A medical courier firm carries blood samples and medicines between hospitals that are close on the map but slow to reach by road. It needs a small unmanned electric aircraft that takes off and lands vertically on a hospital pad, and flies between pads on a fixed wing. Ward staff load it: cargo and battery must each come out without moving the other and without special tools, and samples must stay upright. Crews take it to new sites in an estate car. The firm already owns the batteries: six-cell lithium packs of 22.2 V and 8 Ah, 58 x 64 x 140 mm, 1.1 kg, with XT90 plugs.

The maker is a small drone builder with a machine shop, a composites bench, an electronics bench and a spray booth. It buys from moulders, foundries, sheet-metal shops, printing bureaus, board houses and the model-aircraft trade.

| Need | Target or limit |
|---|---|
| Volume | 50 a year |
| Cargo | 0.7 kg, 0.5 litre, insulated |
| Cruise | 18 m/s, 20 km in still air with full cargo |
| Hover | 890 W, for 0.18 h on one pack |
| Take-off mass | 8 kg at most |
| Pad | 3 m square, paved or mown |
| Longest piece in the car | 1.3 m |
| Turns | 4 g with full cargo |
| Landing | 3 g, one corner first |
| Wind | holds its heading in hover at 8 m/s |
| Weather | -10 to 40 °C, showers |
| Cost | 6,000 euros of parts and bought work each; 10,000 euros of tooling in all |

---

## What one pack has to lift

The pack holds 22.2 V x 8 Ah = 178 Wh. In laser-sintered nylon of 0.93 g/cm³ the pieces and the pack come to about 6.0 kg. Leads, glue and paint add 0.4 kg and the cargo 0.7 kg, so I size everything for 7.1 kg (70 N) at take-off. The load cases are:

- hover, with one rotor at full thrust
- a 4 g turn: 139 N of lift on each half of the wing
- a 3 g landing on one foot: 209 N

## Hovering and cruising on the same motors

| Choice | Worked at the brief's limits | Result |
|---|---|---|
| Four fixed lift rotors and a cruise propeller | Saves four 66 g tilt servos, adds a 0.19 kg drive; yaws only by motor torque, 4 x 0.21 = 0.8 N m | Lighter, but weak in yaw |
| Four tilting rotors | 7° of opposite tilt yaws with 70 N x sin 7° x 0.375 m = 3.2 N m | Chosen |
| Tail-sitter | Turns the cargo through 90° | Samples don't stay upright |
| Tail behind the wing | About 0.1 m² more surface, where the rear rotors stand | Loses |
| Tailless wing with elevons | Booms of only 620 mm; narrow balance range | Chosen |
| Moulded carbon skins | Two wings and a body need at least six mould halves; at 2,000 euros each the budget buys five | Loses on tooling |
| Printed nylon over carbon tubes | No moulds, but heavier | Chosen |

The propellers are 432 mm across. Ideal hover power is then about 490 W, or 890 W at 55% overall efficiency. With 330 mm propellers it would be about 1,160 W.

The tilt axes stand 390 mm ahead of and behind the middle. In plan, the front discs clear the leading edge by 31 mm and the rear discs the trailing edge by 21 mm. The front rotors stand above the booms and swing forward. The rear ones hang below and swing aft, because a rear rotor that swung forward would run into its own pod.

## A wing that slides off

With the body between its halves, the wing has 0.67 m², so cruise at 18 m/s needs a lift coefficient of 0.52. The section is reflexed, as there is no tail.

A 20 x 17 mm carbon joiner crosses the body into both wings, with a 10 x 8 mm one behind it. Each wing has its own 12 x 10 mm spar. The spar is worst loaded where the joiner ends: 81 N of lift acts 0.36 m further out, and 29 N m / 88 mm³ gives 330 MPa if the spar works alone, or 495 MPa at 6 g. Nylon can't bear that; the tube's maker must confirm that his can.

The skin is 1.2 mm thick on top of the wing panels and 0.9 mm elsewhere. Ribs and holed webs divide its upper side into narrow strips against buckling. By estimate the worst strip would have little in hand at 4 g if it were 0.9 mm thick, and aircraft practice asks for 1.5 times the load, or 6 g. A strip's buckling stress rises with the square of its thickness: (1.2 / 0.9)² x 4 g is about 7 g. Nylon softens in the heat, so the sum must be redone for a sunlit skin on a 40 °C day. The thicker skin costs 0.1 kg.

## Tilting, turning and steering

| Axis | Needs | Has |
|---|---|---|
| Front rotor | 20 N in hover; 15.6 A x 0.032 N m/A = 0.50 N m | 29 N; 0.56 N m lasting, 0.70 peak |
| Tilt | 0.21 kg x 4 g x 47 mm = 0.39 N m | 1.0 N m working, 2.45 at stall |
| Elevon | about 0.08 N m at 25° and 18 m/s | 0.3 N m working, 0.75 at stall |

The motors' stators are 35 mm across and 15 mm long. At 12 mm they would last at only 0.45 N m, 10% too little for the front ones beyond a minute or two; the longer ones last at 0.45 x 15 / 12 = 0.56 N m. All four are alike, so that their 0.1 kg of extra mass doesn't pull the balance forward.

The thrust line crosses the tilt axis, so steady thrust doesn't load the servo. A cradle carries the motor on a plate that bridges two cheeks. One cheek is screwed to the servo's arm and the other turns on a flanged 4 x 10 x 4 mm bearing. The arm's tip screw sits 24 mm out and takes 2.45 / 0.024 = 102 N at stall. Tilt stops 7° back, where the blade tip passes about 21 mm from the boom.

The boom is 20 mm square aluminium tube with a 1 mm wall. Square tube can't turn in its sockets, and the leads run inside it. The rear rotor's 29 N acts 376 mm from the saddle: 10.9 N m / 459 mm³ = 24 MPa, with 1.6 mm of bending, or about 50 MPa at the leads' window; the tube yields at about 170.

## Standing on fins

Four fins serve as legs, as they cause little drag. Two stand under the body and one under each boom, so the balance point lies between them. A 6 x 4 mm carbon tube runs down each fin; 209 N on its 15.7 mm² is 13 MPa.

This has a price. The rear propellers turn only 46 mm above the ground, or 31 mm when tilted 7° to yaw, and a propeller tilted for cruise reaches below the feet. A landing with stuck rotors breaks blades. The autopilot therefore swings the rotors up short of the pad, over open ground that is set for each route, and goes on only from a steady hover. If one sticks, it lands there, away from people, and brakes the rotors to a stop just before touchdown, so that no turning blade is thrown. With one stuck forward it can't hover, though: the other on that side has 29 N for half the weight, 35 N. How it then lands on the wing must be settled before release. The tilt servos don't report their angle, so whether it notices a stuck one before it is over the pad is to be tested. The fins don't steady it in yaw either: the front one acts about 0.31 m ahead of the balance point and the rear one only 0.14 m behind it, so the rotors must hold the heading in cruise.

## Loading by ward staff

The pack stands upright in its own well ahead of the cargo box. Each has its own strap and lifts straight out through one hatch, which two quarter-turn latches hold; a coin turns them. The foam box is 112 x 82 x 63 mm inside under its lid, or 0.57 litre.

## Pieces and how they are made

At 50 a year, printing needs no tooling. It asks for powder outlets, which the ribs' windows, the frames and the holes in the fins' feet provide. No wing panel measures more than 337 mm along its span or its chord.

| Pieces | Material | Process |
|---|---|---|
| Body shells, hatch, avionics and servo covers, wing panels, elevons, fins, saddles, pods, cradles, battery tray | PA12 | Powder printing; pivot seats reamed |
| Booms | Aluminium 6063-T6 | Sawn tube, drilled and milled |
| Controller covers, clamp plates | Aluminium 5052-H32 | Laser-cut; covers rolled |
| Latches | Aluminium 6061-T6 | Milled |
| Latch bushes, pivot spacers | Stainless 303 | Turned |
| Crush sleeves | Stainless 304 | Sawn tube, faced |
| Pushrods | Spring steel 301 | Bent wire |
| Cargo and avionics trays | Plywood | Laser-cut |
| Cargo box and lid | Foam | Milled |
| Damping pad | Foam | Laser-cut |
| Foot pads | EPDM | Laser-cut |
| Power and servo boards | FR4 | Board house |

Motors, propellers, servos, controllers, avionics, carbon tubes, connectors and fasteners are bought.

## Leads through two wing joints

One combination D-sub at each wing root carries motor power and signals, and mates as the wing slides home. The controllers are bonded under aluminium covers in the wing's upper skin, which are to carry off their heat; their temperature in a long hover at 40 °C is still to be calculated. Motor leads run through the ribs and the boom to a loop over the tilt servo, which pays out the 40 mm that tilting takes. At full thrust the motors draw 88 A, and stalled servos could add about 4 A, while the battery plug's peak rating is 90 A. Full thrust is therefore for seconds only, and the autopilot must cap it just below the motors' limit.

## Assembly and service

1. Glue the three body shells; fit fins, boards, battery tray, cargo tray, landing camera and avionics.
2. Glue each wing's panels over its spar, with the joiners as a jig; hang the elevon.
3. Slide on the wings and lock each with one M4 screw.
4. Build the pods, bond and bolt them and the saddle to the boom, and screw the saddle under the wing; plug in the controllers and close their covers.
5. Calibrate, then fit the propellers.

To change an elevon, slide the wing off, free the pushrod, pull the cap at the wing root and draw out the hinge rod. A tilt servo must be cut from its adhesive bed.

## Check against the brief

| Target | Verdict |
|---|---|
| 50 a year | No piece needs a mould; the shop's hours for one a week aren't counted yet |
| Cargo | 0.57 litre, carried upright: met; 0.7 kg in flight and insulation to be tested |
| Separate access, no special tools | Met, with a coin |
| Owner's packs | XT90 socket: met. 0.5 mm play a side, but soft packs swell: measure the oldest, and widen the well if they bind |
| 18 m/s, 20 km | To be tested; with 85% of the pack, (151 - 30 Wh for two minutes' hover) / 333 W x 65 km/h = about 24 km |
| 890 W for 0.18 h | Missed with 85% of the pack, as above: 151 Wh of the 160 needed, or 0.17 h. Power must fall to 840 W, or the buyer allow 90%, which is still to be asked. With full cargo the front motors need 0.50 N m and last at 0.56 N m. Power to be tested |
| 8 kg | To be weighed; 7.1 kg by estimate, and sized for that |
| 3 m pad | Met in size: span 2,574 mm. That leaves 0.2 m a side, and a satellite receiver alone can be metres out, so with that alone it would miss the pad. A downward camera therefore steers by a mark on the pad. It looks through a hole in the belly just ahead of the rear fin, which hides a part of its view; landing accuracy is to be tested with it. Mown grass stays open: ask the buyer its height, and lengthen the fins if it nears 31 mm |
| 1.3 m in the car | Met in length: wing 1,158 mm long; 1,212 mm over propellers set along the boom. With its boom on, a wing is that large both ways, so the fit in the car is to be tested |
| 4 g turn | Missed at 18 m/s: it takes a lift coefficient of 4 x 0.52 = 2.1, and such a wing reaches about 1.2; the buyer must say if 4 g is for strength only. If not, it must turn at 24 m/s or more, for which the drive must be checked. Strength to be tested, up to 6 g; the upper skin is the weak spot, and holds about 7 g by estimate, less when hot |
| 3 g landing | To be tested; side load on the hollow fins is the doubt |
| Heading in 8 m/s wind | To be tested; 3.2 N m available |
| -10 to 40 °C, showers | To be tested. Nylon shrinks about 2.6 mm along the joiners at -10 °C and has 5 mm; the motors are unsealed. Cold packs give less, so range and hover need figures for -10 °C |
| Cost | Not costed; printing, stock tube and trade servos serve it |

Heading in cruise rests on the rotors and the autopilot, and is to be tested. The balance point must stay within a few centimetres, with an estimated stability margin of 5 to 7%, so every loading needs a balance check.

Three tests hold up its release, as a failure would endanger people near the pads or under the route: the wing at 6 g, the landing by camera, and the autopilot's routine for stuck rotors.

design.py (build123d, millimetres) builds the pieces and their assembly, and ends with product, the parts list, where each made piece names the folder of its shop programs. Its other words: bodies: what moves as one, the first standing still; joins: how the copies of a body hold; joints: a tree, each at 0 in the pose drawn; stops: copies that meet at the end of a range; loops: pins that close a linkage; followers: pushed along until they touch; cables: drawn only; order: each copy with the way it comes from, and how far; show: about six seconds of the product at work; carries: the load of its use; yearly: how many are made in a year; spec: the ratings, loads, sizes and flows of such a product; drives: what moves each axis; tools: tool points with their payload; balances: it walks, flies, swims or balances. Part 1 of 4:

FILE: design.py
"""Tailless four-tilt-rotor VTOL delivery drone. It stands on its four fins.

Sizes and pieces are in the aircraft's own axes: x forward, y to the left wing, z up. HEADING turns the whole so that the nose points to -y.
"""

import math
from functools import cache

from build123d import *


# ---------------------------------------------------------------- axes
HEADING = -90
BOOM_Y, BOOM_Z = 375, 115
TILT_X = 390
TILT_RANGE = (-7, 103)  # from hover, the thrust swinging forward
CHORD_Z = 140  # the wing's chord plane

# ---------------------------------------------------------------- outer shape
EDGE = 1.0  # thickness of the trailing edges
WING_WALL, BODY_WALL = 0.9, 1.1
TOP_WALL = 1.2  # the upper skin of the wing's panels, which buckles first in a turn
SOLID_TAIL = 15  # the skins run together over this length
# Section shapes as Kulfan weights from nose to tail; each has a height of 1. The wing's is reflexed.
WING_TOP, WING_BOTTOM = (2.6, 2.85, 2.6, 2.2, 1.7, 1.3), (3.1, 2.3, 2.3, 2.4)
BODY_TOP, BODY_BOTTOM = (1.15, 3.95, 2.25, 2.1, 2.4, 2.2), (3.25, 1.75, 3.0, 3.5)
FIN_SHAPE, FIN_THICK = (2.95, 2.6, 2.4, 2.6), 0.1
WING_UP, WING_DOWN = 0.066, 0.039  # of the chord
ROOT_Y, BAND_Y, MIDDLE_Y, OUTER_Y, TIP_Y = 150, 343, 436, 760, 1080  # where each panel begins
PLANFORM = [(ROOT_Y, 194, -143), (MIDDLE_Y, 119, -155), (OUTER_Y, 37, -168), (TIP_Y, -41, -199)]  # y, leading edge, trailing edge
TIP_SPAN, TIP_RISE, TIP_CHORD = 207, 59, 12
TIP_RAKE = (18, 52)  # how far the leading and the trailing edge curve back
# The body's control net, from the centre line to the wing root: leading edge, height, depth, share of the body's section.
BODY_STEP = 25
BODY_NET = [(489, 137, 28, 1), (476, 132, 28, 1), (448, 117, 28, 1), (399, 91, 28, 0.8), (301, 44, 21, 0.4), (208, 24, 14, 0), (194, 22.2, 13.1, 0)]
TAIL_X, TAIL_ROUND, NOSE_DROP = -271, 5, 12
SIDES = (1, -1)  # left, right
TAIL_JOINT, NOSE_JOINT = 12, 290  # body and wings are printed in sections, glued, filled and painted
FAR = 600

# ---------------------------------------------------------------- fastening
M3_CLOSE, M3_FREE, M3_HEAD, M4_FREE, M4_HEAD = 3.1, 3.4, 6.2, 4.5, 8.2
INSERT_D, INSERT_L, BOSS_D, BOSS_L = 4, 4, 9, 7.5
PLAY = 0.3  # of tubes and pegs in printed sockets; printed tongues have it on each side
PEG_D, PEG_L, PEG_SLIDE = 4, 4, 1.2

# ---------------------------------------------------------------- spars and ribs
JOINERS = [(30, 143.5, 20, 17), (-50, 142, 10, 8)]  # x, z, outside, inside
JOINER_Y, SLEEVE = 428, 1.1
JOINER_ROOM = 2.5  # beyond each end, as the nylon shrinks along the carbon in the cold
SPAR_D, SPAR_BORE, SPAR_ROOT, SPAR_END = 12, 10, Vector(0, 230, 143.5), Vector(-98, 1072, 142.2)
SPAR_WAY = (SPAR_END - SPAR_ROOT).normalized()
RIB, END_RIB, ROOT_RIB, COLLAR = 1.0, 1.5, 3, 5
RIB_FLANGE, ROOT_FLANGE = 2.75, 5  # above and below the windows
ROOT_WINDOW, LEAD_WINDOWS = (-41.5, 8, ROOT_FLANGE), ((52, 124, RIB_FLANGE), (52, 103, ROOT_FLANGE))  # short, as the inner ribs hand the boom's torque to joiners and lock
KEEL_RIB = 17  # from the boom; the saddle is screwed into these two ribs
RIBS = [232, BOOM_Y - KEEL_RIB, BOOM_Y + KEEL_RIB, 575, 668, 866, 972, 1160]
WEBS = [(0.22, RIBS[2], RIBS[5]), (0.45, RIBS[2], MIDDLE_Y), (0.35, MIDDLE_Y, RIBS[3]), (0.47, MIDDLE_Y, RIBS[3]), (0.66, MIDDLE_Y, 484),  # share of the chord, from y, to y
        (0.43, RIBS[3], OUTER_Y), (0.6, RIBS[3], OUTER_Y), (0.4, OUTER_Y, RIBS[5])]
WEB_HOLE, WEB_PITCH = 0.6, 22
DOWEL_PLACES, BAND_DOWEL, DOWEL_BOSS = (0.05, 0.62), 0.72, 7  # of the chord; at the boom panel's root the rear dowel stands behind the joiner
PANEL_JOINTS = (BAND_Y, MIDDLE_Y, OUTER_Y, TIP_Y)
FRAME, MID_FRAME_X, STRINGERS_Y = 1.2, 174, (30.5, 44)
WEEP_D, BODY_WEEPS, WING_WEEP, SERVO_WEEPS = 2.5, [(6, 0), (169, 0), (284, 0), (296, 12)], (65, 288), [(-13, 443), (-53, 542)]  # x, y of the drains at the low points
FRAME_PEGS = {TAIL_JOINT: [(-58, 125), (58, 125), (0, 216)], NOSE_JOINT: [(-64, 125), (64, 125), (0, 245)]}  # y, z
LOCK_X, LOCK_Y, LOCK_Z, LOCK_W, LOCK_H, LOCK_GRIP = 130, 137, 149, 16, 8, 3  # the tongue that locks a wing
# A combination D-sub 21WA4 (shell size 4) at each wing root mates as the wing slides home.
DSUB_X, DSUB_Z, DSUB_GAP, DSUB_PITCH = 82, 144.5, 6, 63.5  # its middle; between the flanges; between the screws
DSUB_FLANGE, DSUB_BACK, DSUB_NOSE, DSUB_SHELL = (69.4, 12.6, 1), (55, 11, 10), (55, 8), 0.6
DSUB_POWER, DSUB_FLOAT = (15.5, 22.5), 0.5  # the power contacts from the middle; how far the flange can shift to find its mate

# ---------------------------------------------------------------- boom, saddle and fins
BOOM, BOOM_WALL, BOOM_END = 20, 1, 310
SOCKET_W = 25
POD_BOLTS, SADDLE_BOLTS = (255, 300), (12, 97)
CRUSH_D, CRUSH_BORE, CRUSH_L, BOOM_HOLE = 4, 3.2, SOCKET_W - PLAY, 4.1  # the tube is bonded in its sockets; the bolts that back the bond bear on this sleeve
WINDOW_X, WINDOW_W, WINDOW_R = (50, 90), 14, 4  # the leads enter the boom here
WINDOW_GUARD = 1  # the nylon stands this far over the tube's cut edge
SADDLE_X, SADDLE_Z, FLANGE_W, FLANGE = (-14, 126), (102, 127), 43, 4
SADDLE_SCREWS = [(x, y) for x in (1, 107) for y in (-KEEL_RIB, KEEL_RIB)]
KEEL_TAIL, KEEL_FLARE, KEEL_TOP = -78, 5, 138
SADDLE_FIN_TAIL, SADDLE_FIN_CHORD, SADDLE_ROD_X = -11, 134, 70
FIN_CHORD, FIN_SWEEP, FIN_WALL = 100, 0.3, 1.1
FRONT_FIN, REAR_FIN = (288, 109), (-168, 126)  # trailing edge, top of the tongue
BULKHEAD, BULKHEAD_Z = 2.4, (120, 142)  # over the front and the rear fin
FIN_SCREWS, FIN_ROD_X, FIN_TONGUE, FIN_GRIP = (47, 77), 62, (40, 8.4), 4  # from the trailing edge
FIN_ROD_D, FIN_ROD_IN, PAD = 6, 14, 1.5

# ---------------------------------------------------------------- tilt pod, about its pivot, x outward
POD_ROWS = [(-158, SOCKET_W, 27), (-77, SOCKET_W, 30), (-41, 56, 30), (-20, 56, 30)]  # x, width, height
POD_ROOM = [(BOOM_END - TILT_X - 1, 17.6, 17.6), (-76, 20, 25), (-43, 49, 25), (-39.5, 49, 25)]
FLOOR_W, FLOOR_END, FLOOR_LIP, DRAIN_X, DRAIN_D = 50, 9, (2, 3), -46, 11
SERVO_X, SERVO_W, SERVO_H = (-30, 10), 40, 20  # standard servo, lugs 48 x 10, 25-tooth spline
LUG_X, LUG_Y, LUG_H, LUG_PITCH, LUG_OVER, SPLINE = (-34, 14), (-10, -7.5), 16.8, 10, 3.25, 5.9
ARM_W, ARM_TIP, ARM_L, ARM_Y, ARM_SCREW_L = 12, 7, 24, (-27.5, -24), 6  # 25-tooth arm, tapped M3 at its tip
CHEEK_IN, CHEEK_OUT, CHEEK_R, CHEEK_TOP = 25.7, 31, 13, 17
CHEEK_BAND = (18, 0.8)  # from this height the cradle's head stands proud of the cheeks
PLATE_Z, PLATE_L, RECESS_D, RECESS = (24, 30), 45, 11, 1.3
PIVOT_POST_Y, SPACER_D, SPACER_HEX = (20.3, 25), 6, (10, 2)  # the hexagon holds against the pivot screw
SPACER_PLAY, SPACER_LEAD, SPACER_THREAD = 0.04, 0.3, (4, 0.7)
BEARING_Y, BEARING, BEARING_FLANGE = 25.5, (4, 10, 4), (11.6, 0.8)  # MF104ZZ
LEAD_X, LEAD_Z, LEAD_D, LEAD_PITCH = -14, 12.5, 2.4, 2.7  # the motor leads lie between servo and plate
LEAD_SLOT, LEAD_LOOP, TIE_X, TIE, TIE_FINGER = 11, 10.4, -42.5, (2.5, 1), (8, 2.3)  # their loop of slack, and the cable tie before it
MOTOR_D, MOTOR_H, MOTOR_BASE, MOTOR_PCD, MOTOR_GRIP, SHAFT = 42, 26, 3.5, 25, 4.5, 4
LIMITER_D, LIMITER_PRESS, LIMITER_HEAD = 5, 0.05, (8, 0.8)  # the motor screws bear on brass, as warm nylon creeps
HUB_D, HUB_H, PROP_HOLES, PROP_PLATE_D, PROP_PLATE = 22, 3.5, 12, 20, 1
# The pitch suits a cruise at 18 m/s
# 17 x 8 propeller: radius, chord, thickness, blade angle, how far the leading edge stands ahead of the blade's axis
BLADE = [(9, 12, 3, 0, 6), (26, 17, 3, 10, 8), (48, 30, 3, 22, 10), (74, 40, 3, 22, 11), (104, 38, 2.7, 17, 11),
         (140, 31, 2.2, 13, 10), (176, 23, 1.7, 10, 8), (202, 15, 1.2, 9, 5), (216, 6, 0.8, 9, 1)]

# ---------------------------------------------------------------- elevon, along its hinge
HINGE_ROOT, HINGE_END = Vector(-96, MIDDLE_Y, 140.5), Vector(-156, TIP_Y, 140.5)
HINGE_WAY = (HINGE_END - HINGE_ROOT).normalized()
HINGE_D, HINGE_ROD = 3, (-284.5, 646.5)  # the rod lies between a cap and the tip, and is drawn out at the root to change an elevon
CAP_D, CAP_S, CAP_PRESS, CAP_HOLLOW = 10, (-286.5, -281.5), 0.3, (6, 3.5)
HINGE_BUSH = (4.5, 3.04, 3)  # outside, bore, length; they are potted with the rod in them, so that they line up
ELEVON_SPAN, HINGE_LUG, END_GAP, COVE_GAP, COVE_LIP = (15, 332, 626), (326, 331), 1, 0.6, 3.8
OUTER_GAP = 4  # a warm elevon grows outward from its horn, while the spar holds the wing's length
WING_BUSHES = (ELEVON_SPAN[0] - END_GAP - HINGE_BUSH[2], HINGE_LUG[1] - HINGE_BUSH[2], ELEVON_SPAN[2] + OUTER_GAP)  # where each begins
ELEVON_BUSHES = (*ELEVON_SPAN[:2], ELEVON_SPAN[2] - HINGE_BUSH[2])
ELEVON_RANGE = (-25, 25)
HORN_S, HORN_L, HORN_THICK, HORN_HOLE, PUSHROD_L = 100, 18, 3, 2.05, 52
PUSHROD_D, PUSHROD_BEND, PUSHROD_OFF, PUSHROD_LEG, ROD_COLLAR, SET_SCREW = 2, 3, 5, 11, (6, 3.5), (2, 3)
WING_SERVO_X, WING_SERVO_S, WING_SERVO_H = (29, 59), (60, 95.5), 10
PH, PH_PLUG = (8, 4.5), 5  # the JST PH plug at the servo's case: width and height; what shows of it

# ---------------------------------------------------------------- covers, all on the upper side
COVER_GAP, COVER_GRIP, RIM, LEDGE_THICK = 0.3, 2.5, 1.2, 2
HATCH_DRAFT, HATCH_ENDS_Z = 10, (209, 236)  # its end walls lean outward from these heights, so that it can't wedge
HATCH = dict(x=(37, 264), y=(-56, 56), radius=10, ledge=6, gasket=True, seat=(207, 232.5, 235.5), screws=[], flared=True)
AVIONICS_COVER = dict(x=(-156, 8), y=(-46, 46), radius=10, ledge=6, gasket=True, seat=(159.5, 187, 211), screws=[(-145.5, 0, 167.5), (-2.5, 0, 208)])
# The controller cover is a rolled sheet that lies in the wing's skin and cools the controllers that are bonded under it. Its sizes are from its crown.
COOLER_AT, COOLER_SWEEP, COOLER_LEAN = (86, 277, 160.3), 12, (-0.8, 2.6)
COOLER_SIZE, COOLER_R, COOLER_CORNER, COOLER_SCREW_Y = (70, 110, 1.2), 360, 6, 44.5
COOLER_SAG = (COOLER_SIZE[0] / 2 + COVER_GAP + 9) ** 2 / (2 * COOLER_R)
CONTROLLER_COVER = dict(x=(-COOLER_SIZE[0] / 2 - COVER_GAP, COOLER_SIZE[0] / 2 + COVER_GAP), y=(-COOLER_SIZE[1] / 2 - COVER_GAP, COOLER_SIZE[1] / 2 + COVER_GAP),
                        radius=COOLER_CORNER + COVER_GAP, ledge=6, gasket=True, seat=[-COOLER_SIZE[2] - sag for sag in (COOLER_SAG, 0, COOLER_SAG)],
                        screws=[(0, s * COOLER_SCREW_Y, -COOLER_SIZE[2]) for s in SIDES])
SERVO_COVER = dict(x=(26, 62), y=(44, 116), radius=4, ledge=2, gasket=False, seat=(WING_SERVO_H / 2,), screws=[(42, 50, 5.5), (42, 110, 5.5)])  # along the hinge
GASKET, GASKET_FREE, GASKET_W, GASKET_INSET = 2.1, 3, 4, 1.8  # foam, squeezed by 30%; it holds the hatch up against its latches, and the rim stops it at 40%
LATCH_OFF, LATCH_GAP, LATCH_FLOORS = 6.5, 0.6, (223.5, 259.5)  # from the hatch's edge; for the wave washer; the floors of the wells
LATCHES = [(x + way * (LATCH_OFF + (z + LATCH_GAP - z0) * math.tan(math.radians(HATCH_DRAFT))), z, 180 + 90 * way)  # x, floor, angle when shut
           for x, z0, z, way in zip(HATCH["x"], HATCH_ENDS_Z, LATCH_FLOORS, (-1, 1))]
LATCH_D, LATCH_H, LATCH_FLAT, LATCH_WEB, LATCH_BORE, LATCH_WELL = 24, 8, 5.5, 2, 6, 9
LATCH_SLOT, LATCH_CHAMFER, LATCH_TURN = (2.6, 3.5), 0.5, 90
LATCH_RAMP = (3.3, 1.5)  # length and rise of the ramp on the hatch's lip, by which a latch draws it down
TRACK_R, STOP_AT, STOP_D, STOP_H, STOP_GROOVE = 9, 105, 3.6, 2.3, (4, 2)  # a peg in the well runs in a groove under the latch
STOP_SLACK = math.degrees((STOP_GROOVE[0] - STOP_D) / 2 / TRACK_R)
DETENT_AT, DIMPLE_D = -12, 2.2  # a ball clicks into one dimple when it is shut and into another when it is open
PLUNGER, PLUNGER_COLLAR, PLUNGER_PROUD, PLUNGER_BALL = (4, 5), (4.6, 1), 0.4, 3  # spring plunger GN 614, size 4
BALL_Z = LATCH_GAP + DIMPLE_D / 2 - PLUNGER_BALL / math.sqrt(2)  # its middle, in a dimple
SCOOP_X, SCOOP_L, SCOOP_RIB, SCOOP_Z = 150, 24, 12, 248  # two finger scoops, which drain outward, and the rib between them
BUSH_D, BUSH_BORE, BUSH_L, BUSH_HEAD, BUSH_LEAD = LATCH_BORE - 0.06, 3.2, LATCH_GAP + LATCH_WEB, (8, 0.8), 0.3
BUTTON, BUTTON_L = (-72, 0, 201), 17

# ---------------------------------------------------------------- what the body carries
PLY, TRAY_W, STRAP_W, STRAP = 3, 98, 20, 1.2
BOARD, BOARD_Z, BOARD_INSET = 1.6, 117, 4.5
POWER_BOARD, SERVO_BOARD = (133, 70, 76), (71, 42, 64)  # x of the middle, length, width
BOARD_R, BOARD_HOLE = 2, 3.2
OUTLETS_X, XT60 = (-11, 9), (15.6, 8.2)  # on the power board; width and height of an XT60
XT60_PITCH, XT60_INSET, XT60_HOLE, XT60_PIN = 7.2, 8, 2.7, (2.2, 4)  # the pins of an XT60PW
PIN_ROOM = 4.5  # under the power board, for these pins and their solder
INLET_PADS, REGULATOR_PADS, SERVO_PADS = [(27, 7), (27, -7)], [(-26, 16.4), (-26, 11.6)], [(14, 3), (14, -3)]  # plus, minus
INLET_HOLE, REGULATOR_HOLE, SERVO_HOLE = 4.4, 1.6, 2.15
AUTOPILOT_OUT, PULSES_IN, JST_MOUTH = (-31, -14), (-17, 0), 2.5  # JST GH sockets, facing aft
MICROFIT, MICROFIT_PEGS, MICROFIT_INSET, MICROFIT_HOLE = (22.2, 7.4), 10.7, 4.6, 3  # Micro-Fit 3.0, 2 x 6, and its pegs
CARGO_TRAY_X, CARGO_TRAY_Z, CARGO_POSTS = (43, 173), 138, [(x, y) for x in (48, 168) for y in (-44, 44)]
CARGO_X, CARGO_SIZE, CARGO_R, CARGO_WALL = 108, (124, 94, 74), 20, 6  # it holds 0.6 litres
CARGO_Z = CARGO_TRAY_Z + PLY
LID_PLUG, LID_PRESS, LOOP_Z, LOOP_GLUED = 5, 0.2, 236, 40  # the lid's step and its oversize a side; the top of the lifting loop and its ends on the box
# The battery stands in a well ahead of the cargo box, and lifts straight out through the hatch.
BATTERY_X, BATTERY_Z, BATTERY_SIZE, BATTERY_LEADS = 224, 110, (58, 64, 140), (12, 24, 9)
WELL_PLAY, WELL_WALL, WELL_FLOOR, WELL_TOP = 0.5, 1.2, 1.5, 212
WELL_HALF = [size / 2 + WELL_PLAY + WELL_WALL for size in BATTERY_SIZE[:2]]
WELL_FLANGE_Z, WELL_FLANGE, RAIL_Y, SILL_Z = 114, 3, 42, 112
WELL_POSTS = [(x, s * RAIL_Y) for x in (186, 253) for s in SIDES]
STRAP_BAR = (3, 8)  # thickness and height of the bars that the strap is turned round
AVIONICS_TRAY_X, AVIONICS_TRAY_Z, AVIONICS_TRAY_W = (-136, -12), 150, 78
AVIONICS_POSTS = [(x, y) for x in (-128, -20) for y in (-33, 33)]
CONTROLLER_X, CONTROLLER_SIZE, CONTROLLER_BOND = 15, (25, 68, 9), 0.22  # from the cover's crown; the bond's thickness in its middle
MR30, MR30_PITCH, MR30_PLUG = (13.2, 5.3), 3.5, 9  # the keyed three-pole plug of a motor
SERVO_PLUG, SERVO_PLUG_L = (10.5, 4), (19, 8)  # the keyed plug in a tilt servo's lead; length of socket and plug
SERVO_JOINT_X, SERVO_JOINT_Y, SERVO_JOINT_Z = (96, 72), 270, 130.5  # they lie on the wing's floor under the controllers: front, rear
DAMPER, PLUG_PRESS = 3, 0.06
SHELF_Z = AVIONICS_TRAY_Z + PLY
UNITS = {  # middle of the underside, size
    "Autopilot": ((-35, 0, SHELF_Z + DAMPER), (39, 54, 17.5)),
    "Satellite receiver": ((-118, 0, SHELF_Z), (32, 32, 11)),
    "Control receiver": ((-82, -24, SHELF_Z), (21, 13, 5)),
    "Identification beacon": ((-82, 24, SHELF_Z), (24, 16, 6)),
    "Servo regulator": ((223, WELL_HALF[1] + 6.5, 158), (50, 13, 26)),
    "Telemetry radio": ((221, -WELL_HALF[1] - 5.5, 168), (53, 11, 28)),
    "Air data sensor": ((222, -WELL_HALF[1] - 5, 144), (22, 10, 18)),
    "Landing camera": ((-14, 16, 117), (24, 24, 10)),
}
CAMERA_LENS = (10, 114.5)  # its diameter, and the height of its glass front in the belly's skin
BARB, BARB_Z = (3, 7), (149, 157)  # on the sensor, for pitot and static pressure
XT30, XT30_PITCH, XT30_PLUG, REGULATOR_PLUGS_Z = (10.2, 5.2), 5, 12, (175, 162)  # the regulator's inlet and outlet
DISCONNECT_X, XT90, XT90_LONG = 184, (10, 21, 10.9), (15, 9, 22)  # thickness, width and pitch of an XT90; length of socket, nose and plug
XT90_FLANGE, XT90_SCREWS, BRACKET = (40, 3), 32, (12, 42, 7)  # the panel socket's flange and its screws; the bracket that bears it
PITOT_D, PITOT_L = 3, 25
STATIC_Y, STATIC_U = 64, 0.007  # a port on each side of the nose, where the skin's pressure is that of the free air
MAST, TEE_Z, TEE_BODY, TEE_ARM = (1.6, 18), 150, 5, 9  # the mast in the nose bears the static line's tee and the telemetry antenna
LONG_DIPOLE, SHORT_DIPOLE, DIPOLE_Z = (0.8, 10, 79), (9, 0.8, 36), 135  # they stand upright inside the nylon, clear of battery and carbon
BLADE_X, BLADE_Y, BLADE_L = -98, 56, 16  # the blades in the tail that bear the short ones


# ================================================================ sections and skins
def between(rows, at):
    """The rest of a row, read off a table at its first column."""
    a, b = next(((a, b) for a, b in zip(rows, rows[1:]) if at <= b[0]), rows[-2:])
    return [p + (q - p) * (at - a[0]) / (b[0] - a[0]) for p, q in zip(a[1:], b[1:])]


def faired(net, at):
    """A row between those of a control net, on a cubic B-spline that ends in the first and the last."""
    rows = [[2 * p - q for p, q in zip(*net[:2])], *net, [2 * p - q for p, q in zip(*net[:-3:-1])]]
    weights = [(max(2 - abs(at - k), 0) ** 3 - 4 * max(1 - abs(at - k), 0) ** 3) / 6 for k in range(-1, len(net) + 1)]
    return [sum(w * v for w, v in zip(weights, column)) for column in zip(*rows)]


def ordinate(u, weights):
    n = len(weights) - 1
    return math.sqrt(u) * (1 - u) * sum(w * math.comb(n, k) * u**k * (1 - u) ** (n - k) for k, w in enumerate(weights))


def wing_point(y, u, side):
    """The wing's skin at span y and chord fraction u; side 1 is the upper one."""
    nose, tail = between(PLANFORM, y)
    high = WING_UP * ordinate(u, WING_TOP) if side > 0 else WING_DOWN * ordinate(u, WING_BOTTOM)
    return Vector(nose - (nose - tail) * u, y, CHORD_Z + side * ((nose - tail) * high + EDGE / 2 * u))


def body_point(y, u, side):
    nose, up, down, share = faired([BODY_NET[1], *BODY_NET], abs(y) / BODY_STEP + 1)
    tail = TAIL_X + (PLANFORM[0][2] - TAIL_X) * math.hypot(y, TAIL_ROUND) / ROOT_Y
    size, wing, body = (up, WING_TOP, BODY_TOP) if side > 0 else (down, WING_BOTTOM, BODY_BOTTOM)
    high = size * ((1 - share) * ordinate(u, wing) + share * ordinate(u, body))
    return Vector(nose - (nose - tail) * u, y, CHORD_Z - NOSE_DROP * share * (1 - u) + side * (high + EDGE / 2 * u))


def tip_point(y, u, side):
    """The tip curves up and rakes back to a point."""
    s = (y - TIP_Y) / TIP_SPAN
    nose, tail = (x - rake * s**3 for x, rake in zip(between(PLANFORM, y), TIP_RAKE))
    chord = TIP_CHORD + (nose - tail - TIP_CHORD) * max(1 - s**8, 0) ** 0.8
    high = WING_UP * ordinate(u, WING_TOP) if side > 0 else WING_DOWN * ordinate(u, WING_BOTTOM)
    lean = math.hypot(1, 3.5 * TIP_RISE / TIP_SPAN * s**2.5)
    return Vector(tail + chord * (1 - u), y, CHORD_Z + TIP_RISE * s**3.5 + side * lean * ((chord + 2 * TIP_CHORD * s**4) * high + EDGE / 2 * u))


def section(point, at, wall=0.0, count=15):
    """The outline of a skin at one station; with a wall, that of the room inside it."""
    chord = abs(point(at, 0, 1).X - point(at, 1, 1).X)
    first, last = (math.sqrt(2.8 * wall / chord), math.sqrt(1 - SOLID_TAIL / chord)) if wall else (0, 1)
    across = (point(at, 0.3, 1) - point(at, 0.3, -1)).normalized()
    flat = across.cross(Vector(1, 0, 0)).normalized()
    sides = []
    for side in (1, -1):
        row = []
        for k in range(count):
            u = (first + (last - first) * k / (count - 1)) ** 2
            p = point(at, u, side)
            if wall:
                along, span = point(at, u + 1e-4, side) - p, point(at + 1e-3, u, side) - p
                normal = along.cross(span).normalized()
                inward = normal - flat * normal.dot(flat)
                deep = TOP_WALL if side > 0 and point is wing_point else wall
                p -= inward * math.copysign(deep / inward.length**2, inward.dot(across) * side)
            row.append(p)
        sides.append(row)
    curves = [Edge.make_spline(row, parameters=list(range(count))) for row in sides]
    ends = [Edge.make_line(sides[0][k], sides[1][k]) for k in ((0, -1) if wall else (-1,))]
    return Wire(curves + ends)


@cache
def body_skin(wall=0.0):
    return Solid.make_loft([section(body_point, ROOT_Y * k / 12, wall) for k in range(-12, 13)])


@cache
def wing_skin(y0, y1, wall=0.0):
    return Solid.make_loft([section(wing_point, y, wall) for y in (y0, y1)], ruled=True)


@cache
def tip_skin(wall=0.0):
    shares = [0.94 * (math.sin(k * math.pi / 24) + k / 12) / 2 for k in range(13)] if wall else [(math.sin(k * math.pi / 30) + k / 15) / 2 for k in range(16)]
    return Solid.make_loft([section(tip_point, TIP_Y + TIP_SPAN * s, wall) for s in shares])


def fin_skin(tail, chord, sweep, z0, z1, wall=0.0):
    """A fin with an upright trailing edge; its chord is that at the floor."""

    def point(z, u, side):
        long = chord + sweep * z
        return Vector(tail + long * (1 - u), side * (long * FIN_THICK / 2 * ordinate(u, FIN_SHAPE) + EDGE / 2 * u), z)

    return Solid.make_loft([section(point, z, wall, 11) for z in (z0, z1)], ruled=True)


def skin_z(point, x, y, side):
    nose, tail = point(y, 0, 1).X, point(y, 1, 1).X
    return point(y, (nose - x) / (nose - tail), side).Z


# ================================================================ plain features
def block(xs, ys, zs):
    return Solid.make_box(*(abs(b - a) for a, b in (xs, ys, zs)), Plane((min(xs), min(ys), min(zs))))


def bar(d, start, end):
    way = Vector(end) - Vector(start)
    return Solid.make_cylinder(d / 2, way.length, Plane(start, z_dir=way))


def post(d, x, y, z0, z1):
    return bar(d, (x, y, z0), (x, y, z1))


def mouth(d, at, inward, size=0.6):
    """The lead-in chamfer of a bore."""
    return Solid.make_cone(d / 2 + 2 * size, d / 2 - size, 3 * size, Plane(Vector(at) - Vector(inward).normalized() * size, z_dir=inward))


def slot_bar(d, slide, x, z, y0, y1):
    """A bar along y, drawn out by slide along x."""
    if not slide:
        return bar(d, (x, y0, z), (x, y1, z))
    with BuildPart() as part:
        with BuildSketch(Plane.XZ.offset(-y0)), Locations((x, z)):
            SlotCenterToCenter(slide, d)
        extrude(amount=y0 - y1)
    return part.part


def about(middle, size):
    return middle - size / 2, middle + size / 2


def rounded_block(xs, ys, zs, radius, grow=0.0):
    with BuildPart() as part:
        with BuildSketch(Plane.XY.offset(zs[0])), Locations((sum(xs) / 2, sum(ys) / 2)):
            RectangleRounded(xs[1] - xs[0] + 2 * grow, ys[1] - ys[0] + 2 * grow, max(radius + grow, 0.5))
        extrude(amount=zs[1] - zs[0])
    return part.part


def insert_hole(x, y, z, way=-1):
    """For an M3 heat-set insert whose face lies at z."""
    return [post(INSERT_D, x, y, z - way, z + way * INSERT_L), post(M3_FREE, x, y, z, z + way * (INSERT_L + 2))]


def weep_hole(point, x, y):
    """A drain through the lower skin."""
    z = skin_z(point, x, y, -1)
    return post(WEEP_D, x, y, z - 2, z + 3)


def other_hand(part):
    return mirror(part, about=Plane.XZ)


# ================================================================ covers and their seats
def above_seat(cover, lift=0.0):
    """All that lies over a cover's seat, which is flat or arches from end to end."""
    (x0, x1), (y0, y1), heights = cover["x"], cover["y"], cover["seat"]
    if len(heights) == 1:
        return block((x0 - 9, x1 + 9), (y0 - 9, y1 + 9), (heights[0] + lift, FAR))
    with BuildPart() as part:
        with BuildSketch(Plane.XZ.offset(-y1 - 9)):
            with BuildLine():
                arch = ThreePointArc(*((x, z + lift) for x, z in zip((x0 - 9, (x0 + x1) / 2, x1 + 9), heights)))
                Polyline(arch @ 1, (x1 + 9, FAR), (x0 - 9, FAR), arch @ 0)
            make_face()
        extrude(amount=y1 - y0 + 18)
    return part.part


def outline(cover, grow):
    return rounded_block(cover["x"], cover["y"], (cover["seat"][0] - 12, FAR - 1), cover["radius"], grow)


def rim_outline(cover, grow):
    """The same, but the end walls of a flared cover lean outward."""
    if not cover.get("flared"):
        return outline(cover, grow)
    with BuildPart() as part:
        for z in (cover["seat"][0] - 12, FAR / 2):
            x0, x1 = (x + way * (grow + (z - z0) * math.tan(math.radians(HATCH_DRAFT))) for x, z0, way in zip(cover["x"], HATCH_ENDS_Z, (-1, 1)))
            with BuildSketch(Plane.XY.offset(z)), Locations(((x0 + x1) / 2, 0)):
                RectangleRounded(x1 - x0, cover["y"][1] - cover["y"][0] + 2 * grow, cover["radius"] + grow)
        loft(ruled=True)
    return part.part


def cover_bosses(cover):
    """Where a gasket passes between, they grow out of the ledge on a wider and deeper foot."""
    foot = GASKET * cover["gasket"]
    return [post(BOSS_D + 2 * foot, x, y, z - BOSS_L - foot, z) for x, y, z in cover["screws"]]


def cover_frame(cover):
    """What stays solid in the shell under a cover: rim, ledge and screw bosses."""
    return [rim_outline(cover, RIM) & above_seat(cover, -GASKET * cover["gasket"] - LEDGE_THICK), *cover_bosses(cover)]


def cover_recess(cover):
    """What is cut out of the shell for it."""
    gasket = GASKET * cover["gasket"]
    opening = outline(cover, -cover["ledge"]) & above_seat(cover, -gasket - LEDGE_THICK - 1)
    for boss in cover_bosses(cover):
        opening -= boss
    recess = opening + (rim_outline(cover, 0) & above_seat(cover, -gasket))
    for x, y, z in cover["screws"]:
        recess = recess + post(BOSS_D + 0.6, x, y, z, FAR - 2) - post(BOSS_D, x, y, z - BOSS_L - 9, z) + insert_hole(x, y, z)
    return recess


def cover_gasket(cover):
    """Foam tape on the ledge, drawn at its free height."""
    with BuildPart() as gasket:
        add(outline(cover, -GASKET_INSET) - outline(cover, -GASKET_INSET - GASKET_W))
        add(above_seat(cover, -GASKET), mode=Mode.INTERSECT)
        add(above_seat(cover, GASKET_FREE - GASKET), mode=Mode.SUBTRACT)
    return gasket.part


def cover_plate(cover, skin, room, bosses=(), at=Location()):
    """The cover itself: the skin inside its outline, a rim, a flange on the seat or gasket, and sunk screws."""
    hollow = rim_outline(cover, -COVER_GAP - RIM) & above_seat(cover, LEDGE_THICK if cover["gasket"] else RIM)
    hollow += outline(cover, -max(cover["ledge"], 4))
    hollow -= [post(BOSS_D, x, y, z - 1, FAR) for x, y, z in cover["screws"]] + list(bosses)
    stock = rim_outline(cover, -COVER_GAP) & above_seat(cover, (PLAY - GASKET) * cover["gasket"])
    if cover["gasket"]:
        stock -= rim_outline(cover, -COVER_GAP - RIM) - above_seat(cover)
    for x, y, z in cover["screws"]:
        stock = stock - post(BOSS_D + 0.6, x, y, z - 9, z) + post(BOSS_D, x, y, z, FAR - 2)
        stock -= [post(M3_FREE, x, y, z - 1, FAR), post(M3_HEAD, x, y, z + COVER_GRIP, FAR)]
    with BuildPart() as part:
        add(skin)
        add(at * stock, mode=Mode.INTERSECT)
        add(room & (at * hollow), mode=Mode.SUBTRACT)
    return part.part


# ================================================================ wing
def hinge_frame(side=1):
    """Origin on the elevon's hinge, x forward, y along it."""
    return Location(Plane((HINGE_ROOT.X, side * HINGE_ROOT.Y, HINGE_ROOT.Z), x_dir=(HINGE_WAY.Y, -side * HINGE_WAY.X, 0), z_dir=(0, 0, 1)))


def hinge_bore(d, end):
    """From outside the wing's root to so far along the hinge."""
    return hinge_frame() * bar(d, (0, CAP_S[0] - 3, 0), (0, end, 0))


def bush_pocket(s):
    return bar(HINGE_BUSH[0] + PLAY, (0, s, 0), (0, s + HINGE_BUSH[2], 0))


def cooler_frame(side=1):
    """Origin on the controller cover's crown, y along it."""
    (x, y, z), (roll, pitch) = COOLER_AT, COOLER_LEAN
    return Pos(x, side * y, z) * Rot(0, 0, side * COOLER_SWEEP) * Rot(side * roll, pitch, 0)


def root_seat(way):
    """What stays solid round one half of the root connector, and what is cut for it; way 1 is the wing's half."""
    (long, high, thick), (back_long, back_high, back) = DSUB_FLANGE, DSUB_BACK
    floor, screws = ROOT_Y + way * (DSUB_GAP / 2 + thick), about(DSUB_X, DSUB_PITCH)
    layer = lambda wide, tall, y0, y1: block(about(DSUB_X, wide), (y0, y1), about(DSUB_Z, tall))
    solid = [layer(long + 6, high + 5, ROOT_Y, floor + way * END_RIB), *(along_y(BOSS_D - 1, ROOT_Y, floor + way * BOSS_L, x, DSUB_Z) for x in screws)]
    cuts = [layer(long + 2 * DSUB_FLOAT, high + 2 * DSUB_FLOAT, ROOT_Y - way, floor), layer(back_long + 2 * DSUB_FLOAT, back_high + 2 * DSUB_FLOAT, ROOT_Y, floor + way * back)]
    return solid, cuts + [along_y(d, ROOT_Y, floor + way * deep, x, DSUB_Z) for x in screws for d, deep in ((INSERT_D, INSERT_L), (M3_FREE, INSERT_L + 2))]


def elevon_size(s):
    """Nose radius and chord at s along the hinge."""
    x, y, _ = HINGE_ROOT + HINGE_WAY * s
    return (skin_z(wing_point, x, y, 1) - skin_z(wing_point, x, y, -1)) / 2, x - between(PLANFORM, y)[1]


def spar_at(y):
    return SPAR_ROOT + SPAR_WAY * ((y - SPAR_ROOT.Y) / SPAR_WAY.Y)


def dowels_at(y):
    """Where the front and the rear dowel cross a joint between two panels."""
    return [(wing_point(y, u, 1) + wing_point(y, u, -1)) / 2 for u in ((DOWEL_PLACES[0], BAND_DOWEL) if y == BAND_Y else DOWEL_PLACES)]


def rib_windows(y):
    """Lightening holes between the tubes of a rib; the leads pass through them."""
    point = wing_point if y <= TIP_Y else tip_point
    nose, tail = point(y, 0, 1).X, point(y, 1, 1).X
    solid = [about(x, d + 7) for x, _, d, _ in JOINERS if y <= MIDDLE_Y]
    if SPAR_ROOT.Y < y <= TIP_Y:
        behind, ahead = about(spar_at(y).X, SPAR_D + 5)
        solid = [(behind, solid[0][1] if solid else ahead), *solid[1:]]  # the web hands the spar's load to the main joiner
    solid += [about(nose - (nose - tail) * DOWEL_PLACES[1], DOWEL_BOSS + 2)] * (y > MIDDLE_Y)
    edges = [nose - (nose - tail) * 0.7, *(x for pair in sorted(solid) for x in pair), nose - (nose - tail) * 0.09]
    spans, windows = [(*span, RIB_FLANGE) for span in zip(edges[::2], edges[1::2])], []
    if y <= BAND_Y:
        spans = [ROOT_WINDOW] if y == ROOT_Y else [*spans[:-1], LEAD_WINDOWS[y == BAND_Y]]
    for x0, x1, flange in spans:
        if x1 - x0 > 8:
            ends = [(skin_z(point, x, y, 1), skin_z(point, x, y, -1)) for x in (x0, x1)]
            high = min(x1 - x0 - 1, *(top - bottom - 2 * flange for top, bottom in ends))
            z0, z1 = (sum(end) / 2 for end in ends)
            with BuildPart() as window:
                with BuildSketch(Plane.XZ.offset(-y)), Locations(((x0 + x1) / 2, (z0 + z1) / 2)):
                    SlotOverall(x1 - x0, high, rotation=math.degrees(math.atan2(z1 - z0, x1 - x0)))
                extrude(amount=ROOT_RIB + 1, both=True)
            windows.append(window.part)
    return windows


def slab(y0, y1):
    return block((-FAR, FAR), (y0, y1), (0, FAR))


def skin_web(u, y0, y1):
    """An upright web from skin to skin at a share of the chord, with lightening holes between the ribs."""
    start, end = (Vector(wing_point(y, u, 1).X, y) for y in (y0, y1))
    way, stations = end - start, [y0, *(y for y in RIBS if y0 < y < y1), y1]
    with BuildPart() as web:
        with BuildSketch(Plane(start, x_dir=way, z_dir=way.cross(Vector(0, 0, 1)))):
            Rectangle(way.length, FAR, align=Align.MIN)
            for near, far in zip(stations, stations[1:]):
                count = int((far - near - 2 * COLLAR) / WEB_PITCH)
                for y in ((near + far) / 2 + WEB_PITCH * (k - (count - 1) / 2) for k in range(count)):
                    top, bottom = (wing_point(y, u, side).Z for side in SIDES)
                    with Locations((way.length * (y - y0) / (y1 - y0), (top + bottom) / 2)):
                        Circle(round(WEB_HOLE * (top - bottom)) / 2, mode=Mode.SUBTRACT)
        extrude(amount=WING_WALL / 2, both=True)
    return web.part


def panel_webs(y0, y1):
    """The webs, and a crest on each joiner's sleeve, part the upper skin into narrow strips."""
    crests = [block(about(x, WING_WALL), (y0, y1), (z, FAR)) for x, z, _, _ in JOINERS if y0 < JOINER_Y]
    return crests + [skin_web(u, max(first, y0), min(last, y1)) for u, first, last in WEBS if first < y1 and last > y0]


def wing_panel(y0, y1, solid=(), outside=(), cuts=(), whole=()):
    """Skin, ribs, webs, spar collars and joiner sleeves between two stations; solid is what else stays inside it, whole what the ribs' windows spare."""
    ribs = [y for y in RIBS if y0 < y < y1]
    plates = [slab(y0 - 1, y0 + (ROOT_RIB if y0 == ROOT_Y else END_RIB)), slab(y1 - END_RIB, y1 + 1), *(slab(*about(y, RIB)) for y in ribs)]
    collars = [block(about(spar_at(y).X, SPAR_D + 3.6), about(y, COLLAR * (1 if y in ribs else 2)), (0, FAR)) for y in (y0, *ribs, y1) if y > SPAR_ROOT.Y]
    collars += [block(about(spar_at(y).X, SPAR_D + 3.6), about(y, 3 * COLLAR), (0, FAR)) for y in (SPAR_ROOT.Y, SPAR_END.Y) if y0 < y < y1]
    sleeves = [bar(d + PLAY + 2 * SLEEVE, (x, y0 - 1, z), (x, y1 + 1, z)) for x, z, d, _ in JOINERS if y0 < JOINER_Y]
    with BuildPart() as room:
        add(wing_skin(y0, y1, WING_WALL))
        for feature in (plates, collars, sleeves, solid, dowel_bosses(y0) + dowel_bosses(y1), panel_webs(y0, y1)):
            if feature:
                add(feature, mode=Mode.SUBTRACT)
    with BuildPart() as panel:
        add(wing_skin(y0, y1))
        if outside:
            add(outside)
        add(room.part, mode=Mode.SUBTRACT)
        add([w - whole for y in (y0, *ribs, y1) for w in rib_windows(y)], mode=Mode.SUBTRACT)
        add([bar(SPAR_D + PLAY, SPAR_ROOT, SPAR_END + SPAR_WAY), hinge_bore(HINGE_D + PLAY, HINGE_ROD[1] + 9)], mode=Mode.SUBTRACT)
        if y0 > SPAR_ROOT.Y:
            add(mouth(SPAR_D + PLAY, spar_at(y0), (0, 1, 0), 0.4), mode=Mode.SUBTRACT)
        for x, z, d, _ in JOINERS if sleeves else ():
            add([bar(d + PLAY, (x, y0 - 1, z), (x, JOINER_Y + JOINER_ROOM, z)), mouth(d + PLAY, (x, y0, z), (0, 1, 0))], mode=Mode.SUBTRACT)
        if y0 in PANEL_JOINTS:
            add(dowel_holes(y0), mode=Mode.SUBTRACT)
        add([peg_hole(at, SPAR_WAY) for at in dowels_at(y1)], mode=Mode.SUBTRACT)
        for cut in cuts:
            add(cut, mode=Mode.SUBTRACT)
    return panel.part


def peg(at, way):
    with BuildPart() as part:
        with BuildSketch(Plane(Vector(at) - Vector(way) * 0.8, z_dir=way)):
            Circle(PEG_D / 2)
        extrude(amount=PEG_L + 0.8)
        chamfer(part.edges().sort_by(Axis(at, way))[-1], 0.6)
    return part.part


def peg_hole(at, way, slide=None):
    """Round, or a slot along slide, so that the pegs of one joint don't fight each other."""
    with BuildPart() as hole:
        with BuildSketch(Plane(at, x_dir=slide and slide - way * slide.dot(way), z_dir=way)):
            if slide:
                SlotCenterToCenter(PEG_SLIDE, PEG_D + PLAY)
            else:
                Circle((PEG_D + PLAY) / 2)
        extrude(amount=PEG_L + 0.5, both=True)
    return hole.part


def dowel_holes(y):
    front, rear = dowels_at(y)
    return [peg_hole(rear, SPAR_WAY), peg_hole(front, SPAR_WAY, front - rear)]


def dowel_bosses(y):
    return [block(about(at.X, DOWEL_BOSS), about(y, 2 * PEG_L + 3), (0, FAR)) for at in dowels_at(y) if y in PANEL_JOINTS]


@cache
def make_inner_panel():
    pads = [block(about(x, SERVO_PLUG[0]), (SERVO_JOINT_Y - SERVO_PLUG_L[0], SERVO_JOINT_Y), (0, SERVO_JOINT_Z)) for x in SERVO_JOINT_X]
    root = block(about(LOCK_X, LOCK_W), (ROOT_Y, ROOT_Y + 10), (0, FAR))
    with BuildPart() as tongue:
        add(block(about(LOCK_X, LOCK_W), (LOCK_Y - 8, ROOT_Y + 1), (LOCK_Z - LOCK_H, LOCK_Z)))
        chamfer(tongue.faces().sort_by(Axis.Y)[0].edges(), 1)
        add([post(5, LOCK_X, LOCK_Y, LOCK_Z - 6, LOCK_Z), post(M4_FREE, LOCK_X, LOCK_Y, 0, LOCK_Z)], mode=Mode.SUBTRACT)
    (seat, pocket), here = root_seat(1), cooler_frame()
    frame = [here * s for s in cover_frame(CONTROLLER_COVER)]
    solid = [*frame, *pads, root, *seat, hinge_bore(CAP_D + 2 * RIM, CAP_S[1] + END_RIB)]
    cuts = [here * cover_recess(CONTROLLER_COVER), weep_hole(wing_point, *WING_WEEP), hinge_bore(CAP_D, CAP_S[1]), pocket]
    return wing_panel(ROOT_Y, BAND_Y, solid, [tongue.part], cuts, frame)


@cache
def make_boom_panel():
    """The red panel, with the keel that the saddle is screwed to."""
    with BuildPart() as keel:
        for z, grow, front in ((SADDLE_Z[1], 0, SADDLE_X[1]), (KEEL_TOP, KEEL_FLARE, SADDLE_X[1] - 3)):
            half = FLANGE_W / 2 + 0.5 + grow
            with BuildSketch(Plane.XY.offset(z)) as plan, Locations((0, BOOM_Y)):
                Polygon((front, -half), (front, half), (SADDLE_X[0], half), (KEEL_TAIL - 4 * grow, half / 3), (KEEL_TAIL - 4 * grow, -half / 3), (SADDLE_X[0], -half), align=None)
                fillet(plan.vertices(), 5 + grow)
        loft(ruled=True)
    screws = [(x, BOOM_Y + y) for x, y in SADDLE_SCREWS]
    window = rounded_block(WINDOW_X, about(BOOM_Y, WINDOW_W), (SADDLE_Z[0], CHORD_Z), WINDOW_R)
    holes = [hole for x, y in screws for hole in insert_hole(x, y, SADDLE_Z[1], 1)]
    return wing_panel(BAND_Y, MIDDLE_Y, [post(BOSS_D, x, y, 0, SADDLE_Z[1] + BOSS_L + 1) for x, y in screws], [keel.part], [window, holes])


def elevon_bay(s0, s1, lug=None):
    """What stays solid round the elevon between s0 and s1, and what is cut away for it."""
    first, last = ELEVON_SPAN[0] - END_GAP, ELEVON_SPAN[2] + OUTER_GAP
    r0, r1 = (elevon_size(s)[0] + COVE_GAP for s in (s0, s1))
    with BuildPart() as web:
        with BuildSketch():
            Polygon((r0 + RIB, s0 - 40), (r0 + RIB, s0), (r1 + RIB, s1), (r1 + RIB, s1 + 40), (-90, s1 + 40), (-90, s0 - 40), align=None)
        extrude(amount=20, both=True)
    a, b = first if s0 == ELEVON_SPAN[0] else s0 - 30, last if s1 == ELEVON_SPAN[2] else s1 + 30
    with BuildPart() as bay:
        add(Solid.make_cone(r0, r1 - 0.01, b - a, Plane((0, a, 0), x_dir=(-1, 0, 0), z_dir=(0, 1, 0))))
        add(block((-90, COVE_LIP), (a, b), (-20, 20)))
        if lug:
            add([bar(HINGE_BUSH[0] + 2.5, (0, lug[0], 0), (0, lug[1], 0)), block((0, 9), lug, about(0, HINGE_D + 2.4))], mode=Mode.SUBTRACT)
    return hinge_frame() * web.part, hinge_frame() * bay.part


@cache
def make_middle_panel():
    web, bay = elevon_bay(*ELEVON_SPAN[:2])
    xs, ss, half = WING_SERVO_X, WING_SERVO_S, WING_SERVO_H / 2
    nest = block((xs[0] - 1.5, xs[1] + 1.5), (ss[0] - 1.5, ss[1] + 1.5), (-20, half - LEDGE_THICK - 1.5))
    pocket = block((xs[0] - PLAY, xs[1] + PLAY), (ss[0] - PLAY, ss[1] + PLAY), (-half, half))
    notches = block(about(PUSHROD_L, PH[0] + 1), (ss[0] - 2, ss[1] + 2), (-3.5, half - 1))
    here = hinge_frame()
    cuts = [bay, *(here * s for s in (cover_recess(SERVO_COVER), pocket, notches, bush_pocket(WING_BUSHES[0]))), [weep_hole(wing_point, *at) for at in SERVO_WEEPS]]
    return wing_panel(MIDDLE_Y, OUTER_Y, [web, *(here * s for s in (*cover_frame(SERVO_COVER), nest))], (), cuts)


@cache
def make_outer_panel():
    web, bay = elevon_bay(*ELEVON_SPAN[1:], lug=HINGE_LUG)
    return wing_panel(OUTER_Y, TIP_Y, [web], (), [bay, [hinge_frame() * bush_pocket(s) for s in WING_BUSHES[1:]]])


@cache
def make_wing_tip():
    with BuildPart() as room:
        add(tip_skin(WING_WALL))
        add([slab(TIP_Y - 1, TIP_Y + END_RIB), slab(*about(RIBS[-1], RIB)), *dowel_bosses(TIP_Y)], mode=Mode.SUBTRACT)
    with BuildPart() as tip:
        add(tip_skin())
        add(room.part, mode=Mode.SUBTRACT)
        add([*rib_windows(TIP_Y), *rib_windows(RIBS[-1]), *dowel_holes(TIP_Y)], mode=Mode.SUBTRACT)
    return tip.part


def elevon_half(s0, s1, ribs):
    """A round nose on the hinge and two flat skins, hollow between its ribs."""

    def profile(s, wall):
        (radius, chord), drop = elevon_size(s), CHORD_Z - HINGE_ROOT.Z
        share = 1 - (wall * 1.2 / (radius - EDGE / 2) if wall else 0)
        r, tail, z = radius - wall, -chord * share, drop * share
        nose = Edge.make_three_point_arc((0, s, r), (r, s, 0), (0, s, -r))
        corners = [(0, s, -r), (tail, s, z - EDGE / 2), (tail, s, z + EDGE / 2), (0, s, r)]
        return Wire([nose, *(Edge.make_line(p, q) for p, q in zip(corners, corners[1:]))])

    edges = [s0 + 4, *(s for rib in ribs for s in rib), s1 - (10 if s1 == ELEVON_SPAN[1] else 4)]
    with BuildPart() as half:
        add(Solid.make_loft([profile(s, 0) for s in (s0, s1)], ruled=True))
        for a, b in zip(edges[::2], edges[1::2]):
            add(Solid.make_loft([profile(s, WING_WALL + 0.05) for s in (a, b)], ruled=True), mode=Mode.SUBTRACT)
        add([bar(HINGE_D + PLAY, (0, s0 - 1, 0), (0, s1 + 1, 0)), bar(PEG_D + PLAY, (-9, s0 - 1, 0), (-9, s1 + 1, 0))], mode=Mode.SUBTRACT)
        add([bush_pocket(s) for s in ELEVON_BUSHES if s0 <= s < s1], mode=Mode.SUBTRACT)
    return half.part


@cache
def make_inner_elevon():
    s0, s1 = ELEVON_SPAN[:2]
    with BuildPart() as elevon:
        add(elevon_half(s0, s1, [about(HORN_S, HORN_THICK + 1), about((HORN_S + s1) / 2, 2)]))
        add(block((-4.6, 9), (HINGE_LUG[0] - 2, s1 + 1), (-9, 9)), mode=Mode.SUBTRACT)
        foot = elevon_size(HORN_S)[0] - 0.7
        with BuildSketch(Plane.XZ.offset(-HORN_S)):
            Polygon((0, foot), (3.2, HORN_L - 1), (-2.3, HORN_L + 2.4), (-24, foot - 2.2), align=None)
            with Locations((0, HORN_L)):
                Circle(3.5)
                Circle(HORN_HOLE / 2, mode=Mode.SUBTRACT)
        extrude(amount=HORN_THICK / 2, both=True)
        add(bar(2.6, (-16, s1 - 1, 0), (-16, s1 + PEG_L, 0)))
    return elevon.part

@cache
def make_outer_elevon():
    s0, s1 = ELEVON_SPAN[1:]
    with BuildPart() as elevon:
        add(elevon_half(s0, s1, [about((s0 + s1) / 2, 2)]))
        add(bar(2.6 + PLAY, (-16, s0 - 1, 0), (-16, s0 + PEG_L + 1, 0)), mode=Mode.SUBTRACT)
    return elevon.part


def make_controller_cover():
    """One piece for both wings."""
    long, wide, thick = COOLER_SIZE
    with BuildPart() as cover:
        with BuildSketch(Plane.XZ), Locations((0, -COOLER_R)):
            Circle(COOLER_R)
            Circle(COOLER_R - thick, mode=Mode.SUBTRACT)
        extrude(amount=wide, both=True)
        with BuildSketch():
            RectangleRounded(long, wide, COOLER_CORNER)
            with GridLocations(0, 2 * COOLER_SCREW_Y, 1, 2):
                Circle(M3_FREE / 2, mode=Mode.SUBTRACT)
        extrude(amount=9, both=True, mode=Mode.INTERSECT)
    return cover.part


@cache
def make_servo_cover():
    here = hinge_frame()
    with BuildPart() as cover:
        add(cover_plate(SERVO_COVER, wing_skin(MIDDLE_Y, OUTER_Y), wing_skin(MIDDLE_Y, OUTER_Y, WING_WALL), at=here))
        add(here * block((PUSHROD_L - 11, PUSHROD_L + 20), about(HORN_S, HORN_THICK + 2), (0, 30)), mode=Mode.SUBTRACT)
    return cover.part


def make_right_inner_panel():
    return other_hand(make_inner_panel())


def make_right_boom_panel():
    return other_hand(make_boom_panel())


def make_right_middle_panel():
    return other_hand(make_middle_panel())


def make_right_outer_panel():
    return other_hand(make_outer_panel())


def make_right_wing_tip():
    return other_hand(make_wing_tip())


def make_right_inner_elevon():
    return other_hand(make_inner_elevon())


def make_right_outer_elevon():
    return other_hand(make_outer_elevon())


def make_right_servo_cover():
    return other_hand(make_servo_cover())


def make_pushrod():
    """A staple of wire: its straight lies on x, its legs point to -y."""
    with BuildPart() as rod:
        with BuildLine() as path:
            FilletPolyline((0, -PUSHROD_LEG), (0, 0), (PUSHROD_L, 0), (PUSHROD_L, -PUSHROD_LEG), radius=PUSHROD_BEND)
        with BuildSketch(Plane.XZ.offset(PUSHROD_LEG)):
            Circle(PUSHROD_D / 2)
        sweep(path=path.line)
    return rod.part


# ================================================================ body
def board_holes(board):
    x, long, wide = board
    return [(x + sx * (long / 2 - BOARD_INSET), sy * (wide / 2 - BOARD_INSET)) for sx in (-1, 1) for sy in (-1, 1)]


def frame_windows(x):
    """The way through a frame, and a lightening hole on each side of it."""
    sill, top, side = {TAIL_JOINT: (117, 204, (84, 150, 36)), MID_FRAME_X: (SILL_Z, 229, (78, 160, 70)), NOSE_JOINT: (SILL_Z, 226, (72, 162, 44))}[x]
    with BuildPart() as windows:
        with BuildSketch(Plane.YZ.offset(x)) as holes:
            with Locations((0, (sill + top) / 2)):
                Rectangle(TRAY_W + 5, top - sill)
            fillet(holes.vertices().group_by(Axis.Y)[-1], 16)
            with Locations((side[0], side[1]), (-side[0], side[1])):
                SlotOverall(side[2], 26, rotation=90)
        extrude(amount=FRAME + 0.5, both=True)
    return windows.part


def fin_socket(tail, z, bulkhead_z):
    """The boss in the belly that takes a fin, the bulkhead that spreads a landing, and what is cut into them."""
    (long, wide), x = FIN_TONGUE, tail + FIN_ROD_X
    boss = [rounded_block(about(x, long + 5), about(0, wide + 5), (0, z + BOSS_L), 6), post(FIN_ROD_D + 4, x, 0, 0, z + FIN_ROD_IN + 2)]
    bulkhead = block(about(x, BULKHEAD), (-FAR, FAR), (0, bulkhead_z))
    cuts = [rounded_block(about(x, long), about(0, wide), (0, z), wide / 2 - 0.1, PLAY), post(FIN_ROD_D + PLAY, x, 0, 0, z + FIN_ROD_IN + 0.5)]
    return [*boss, bulkhead], cuts + [hole for dx in FIN_SCREWS for hole in insert_hole(tail + dx, 0, z, 1)]


def body_shell(x0, x1, solid, cuts):
    """A section of the body, closed by frames at its joints and by ribs at the wing roots."""
    # The rear joiner's bore is a slot, so that the glue line between the two bores needn't be exact.
    joiners = [(x, z, d, slide) for (x, z, d, _), slide in zip(JOINERS, (0, PEG_SLIDE)) if x0 < x < x1]
    with BuildPart() as room:
        add(body_skin(BODY_WALL))
        add(block((x0 + FRAME, x1 - FRAME), about(0, 2 * (ROOT_Y - ROOT_RIB)), (0, FAR)), mode=Mode.INTERSECT)
        add([*solid, *(slot_bar(d + PLAY + 2 * SLEEVE, slide, x, z, -ROOT_Y, ROOT_Y) for x, z, d, slide in joiners)], mode=Mode.SUBTRACT)
    with BuildPart() as shell:
        add(body_skin())
        add(block((x0, x1), (-FAR, FAR), (0, FAR)), mode=Mode.INTERSECT)
        add(room.part, mode=Mode.SUBTRACT)
        holes = [frame_windows(x) for x in (x0, x1) if x in FRAME_PEGS]
        windows = [w for w in rib_windows(ROOT_Y) if x0 < w.center().X < x1]
        windows = [w & block((x0 + 4, x1 - 4), (0, FAR), (0, FAR)) for w in windows]
        holes += windows + [w.mirror(Plane.XZ) for w in windows]
        for x, z, d, slide in joiners:
            holes += [slot_bar(d + PLAY, slide, x, z, -FAR, FAR), *(mouth(d + PLAY + slide, (x, s * ROOT_Y, z), (0, -s, 0)) for s in SIDES)]
        holes += [weep_hole(body_point, x, y) for x, y in BODY_WEEPS if x0 < x < x1]
        add(holes + cuts, mode=Mode.SUBTRACT)
    return shell.part


def frame_peg_holes(x):
    (first, *others), way = (Vector(x, y, z) for y, z in FRAME_PEGS[x]), Vector(1, 0, 0)
    return [peg_hole(first, way), *(peg_hole(at, way, at - first) for at in others)]


def make_tail_shell():
    boss, socket = fin_socket(*REAR_FIN, BULKHEAD_Z[1])
    x, z = JOINERS[1][:2]
    webs = [block(about(x, FRAME), about(s * 62, 24), (0, FAR)) for s in SIDES]
    webs += [block(about(BLADE_X, BLADE_L), (s * BLADE_Y, s * (BLADE_Y + FRAME)), (0, FAR)) for s in SIDES]
    posts = [post(BOSS_D - 1, x, y, 0, AVIONICS_TRAY_Z) for x, y in AVIONICS_POSTS]
    holes = [hole for x, y in AVIONICS_POSTS for hole in insert_hole(x, y, AVIONICS_TRAY_Z)]
    (lens_x, lens_y, top), (long, wide, _) = UNITS["Landing camera"]
    seat = rounded_block(about(lens_x, long + 4), about(lens_y, wide + 4), (0, top), 3)
    lens = post(CAMERA_LENS[0] + 2 * PLAY, lens_x, lens_y, 0, top + 1)
    return body_shell(-FAR, TAIL_JOINT, [*cover_frame(AVIONICS_COVER), *boss, *webs, *posts, seat], [cover_recess(AVIONICS_COVER), *socket, *holes, lens, *frame_peg_holes(TAIL_JOINT)])


def latch_bosses():
    return [post(LATCH_D + 4, x, 0, z - 2, FAR) for x, z, _ in LATCHES]


def on_track(angle):
    """A place under a latch, on the circle of its stop and its detent."""
    return TRACK_R * math.cos(math.radians(angle)), TRACK_R * math.sin(math.radians(angle))
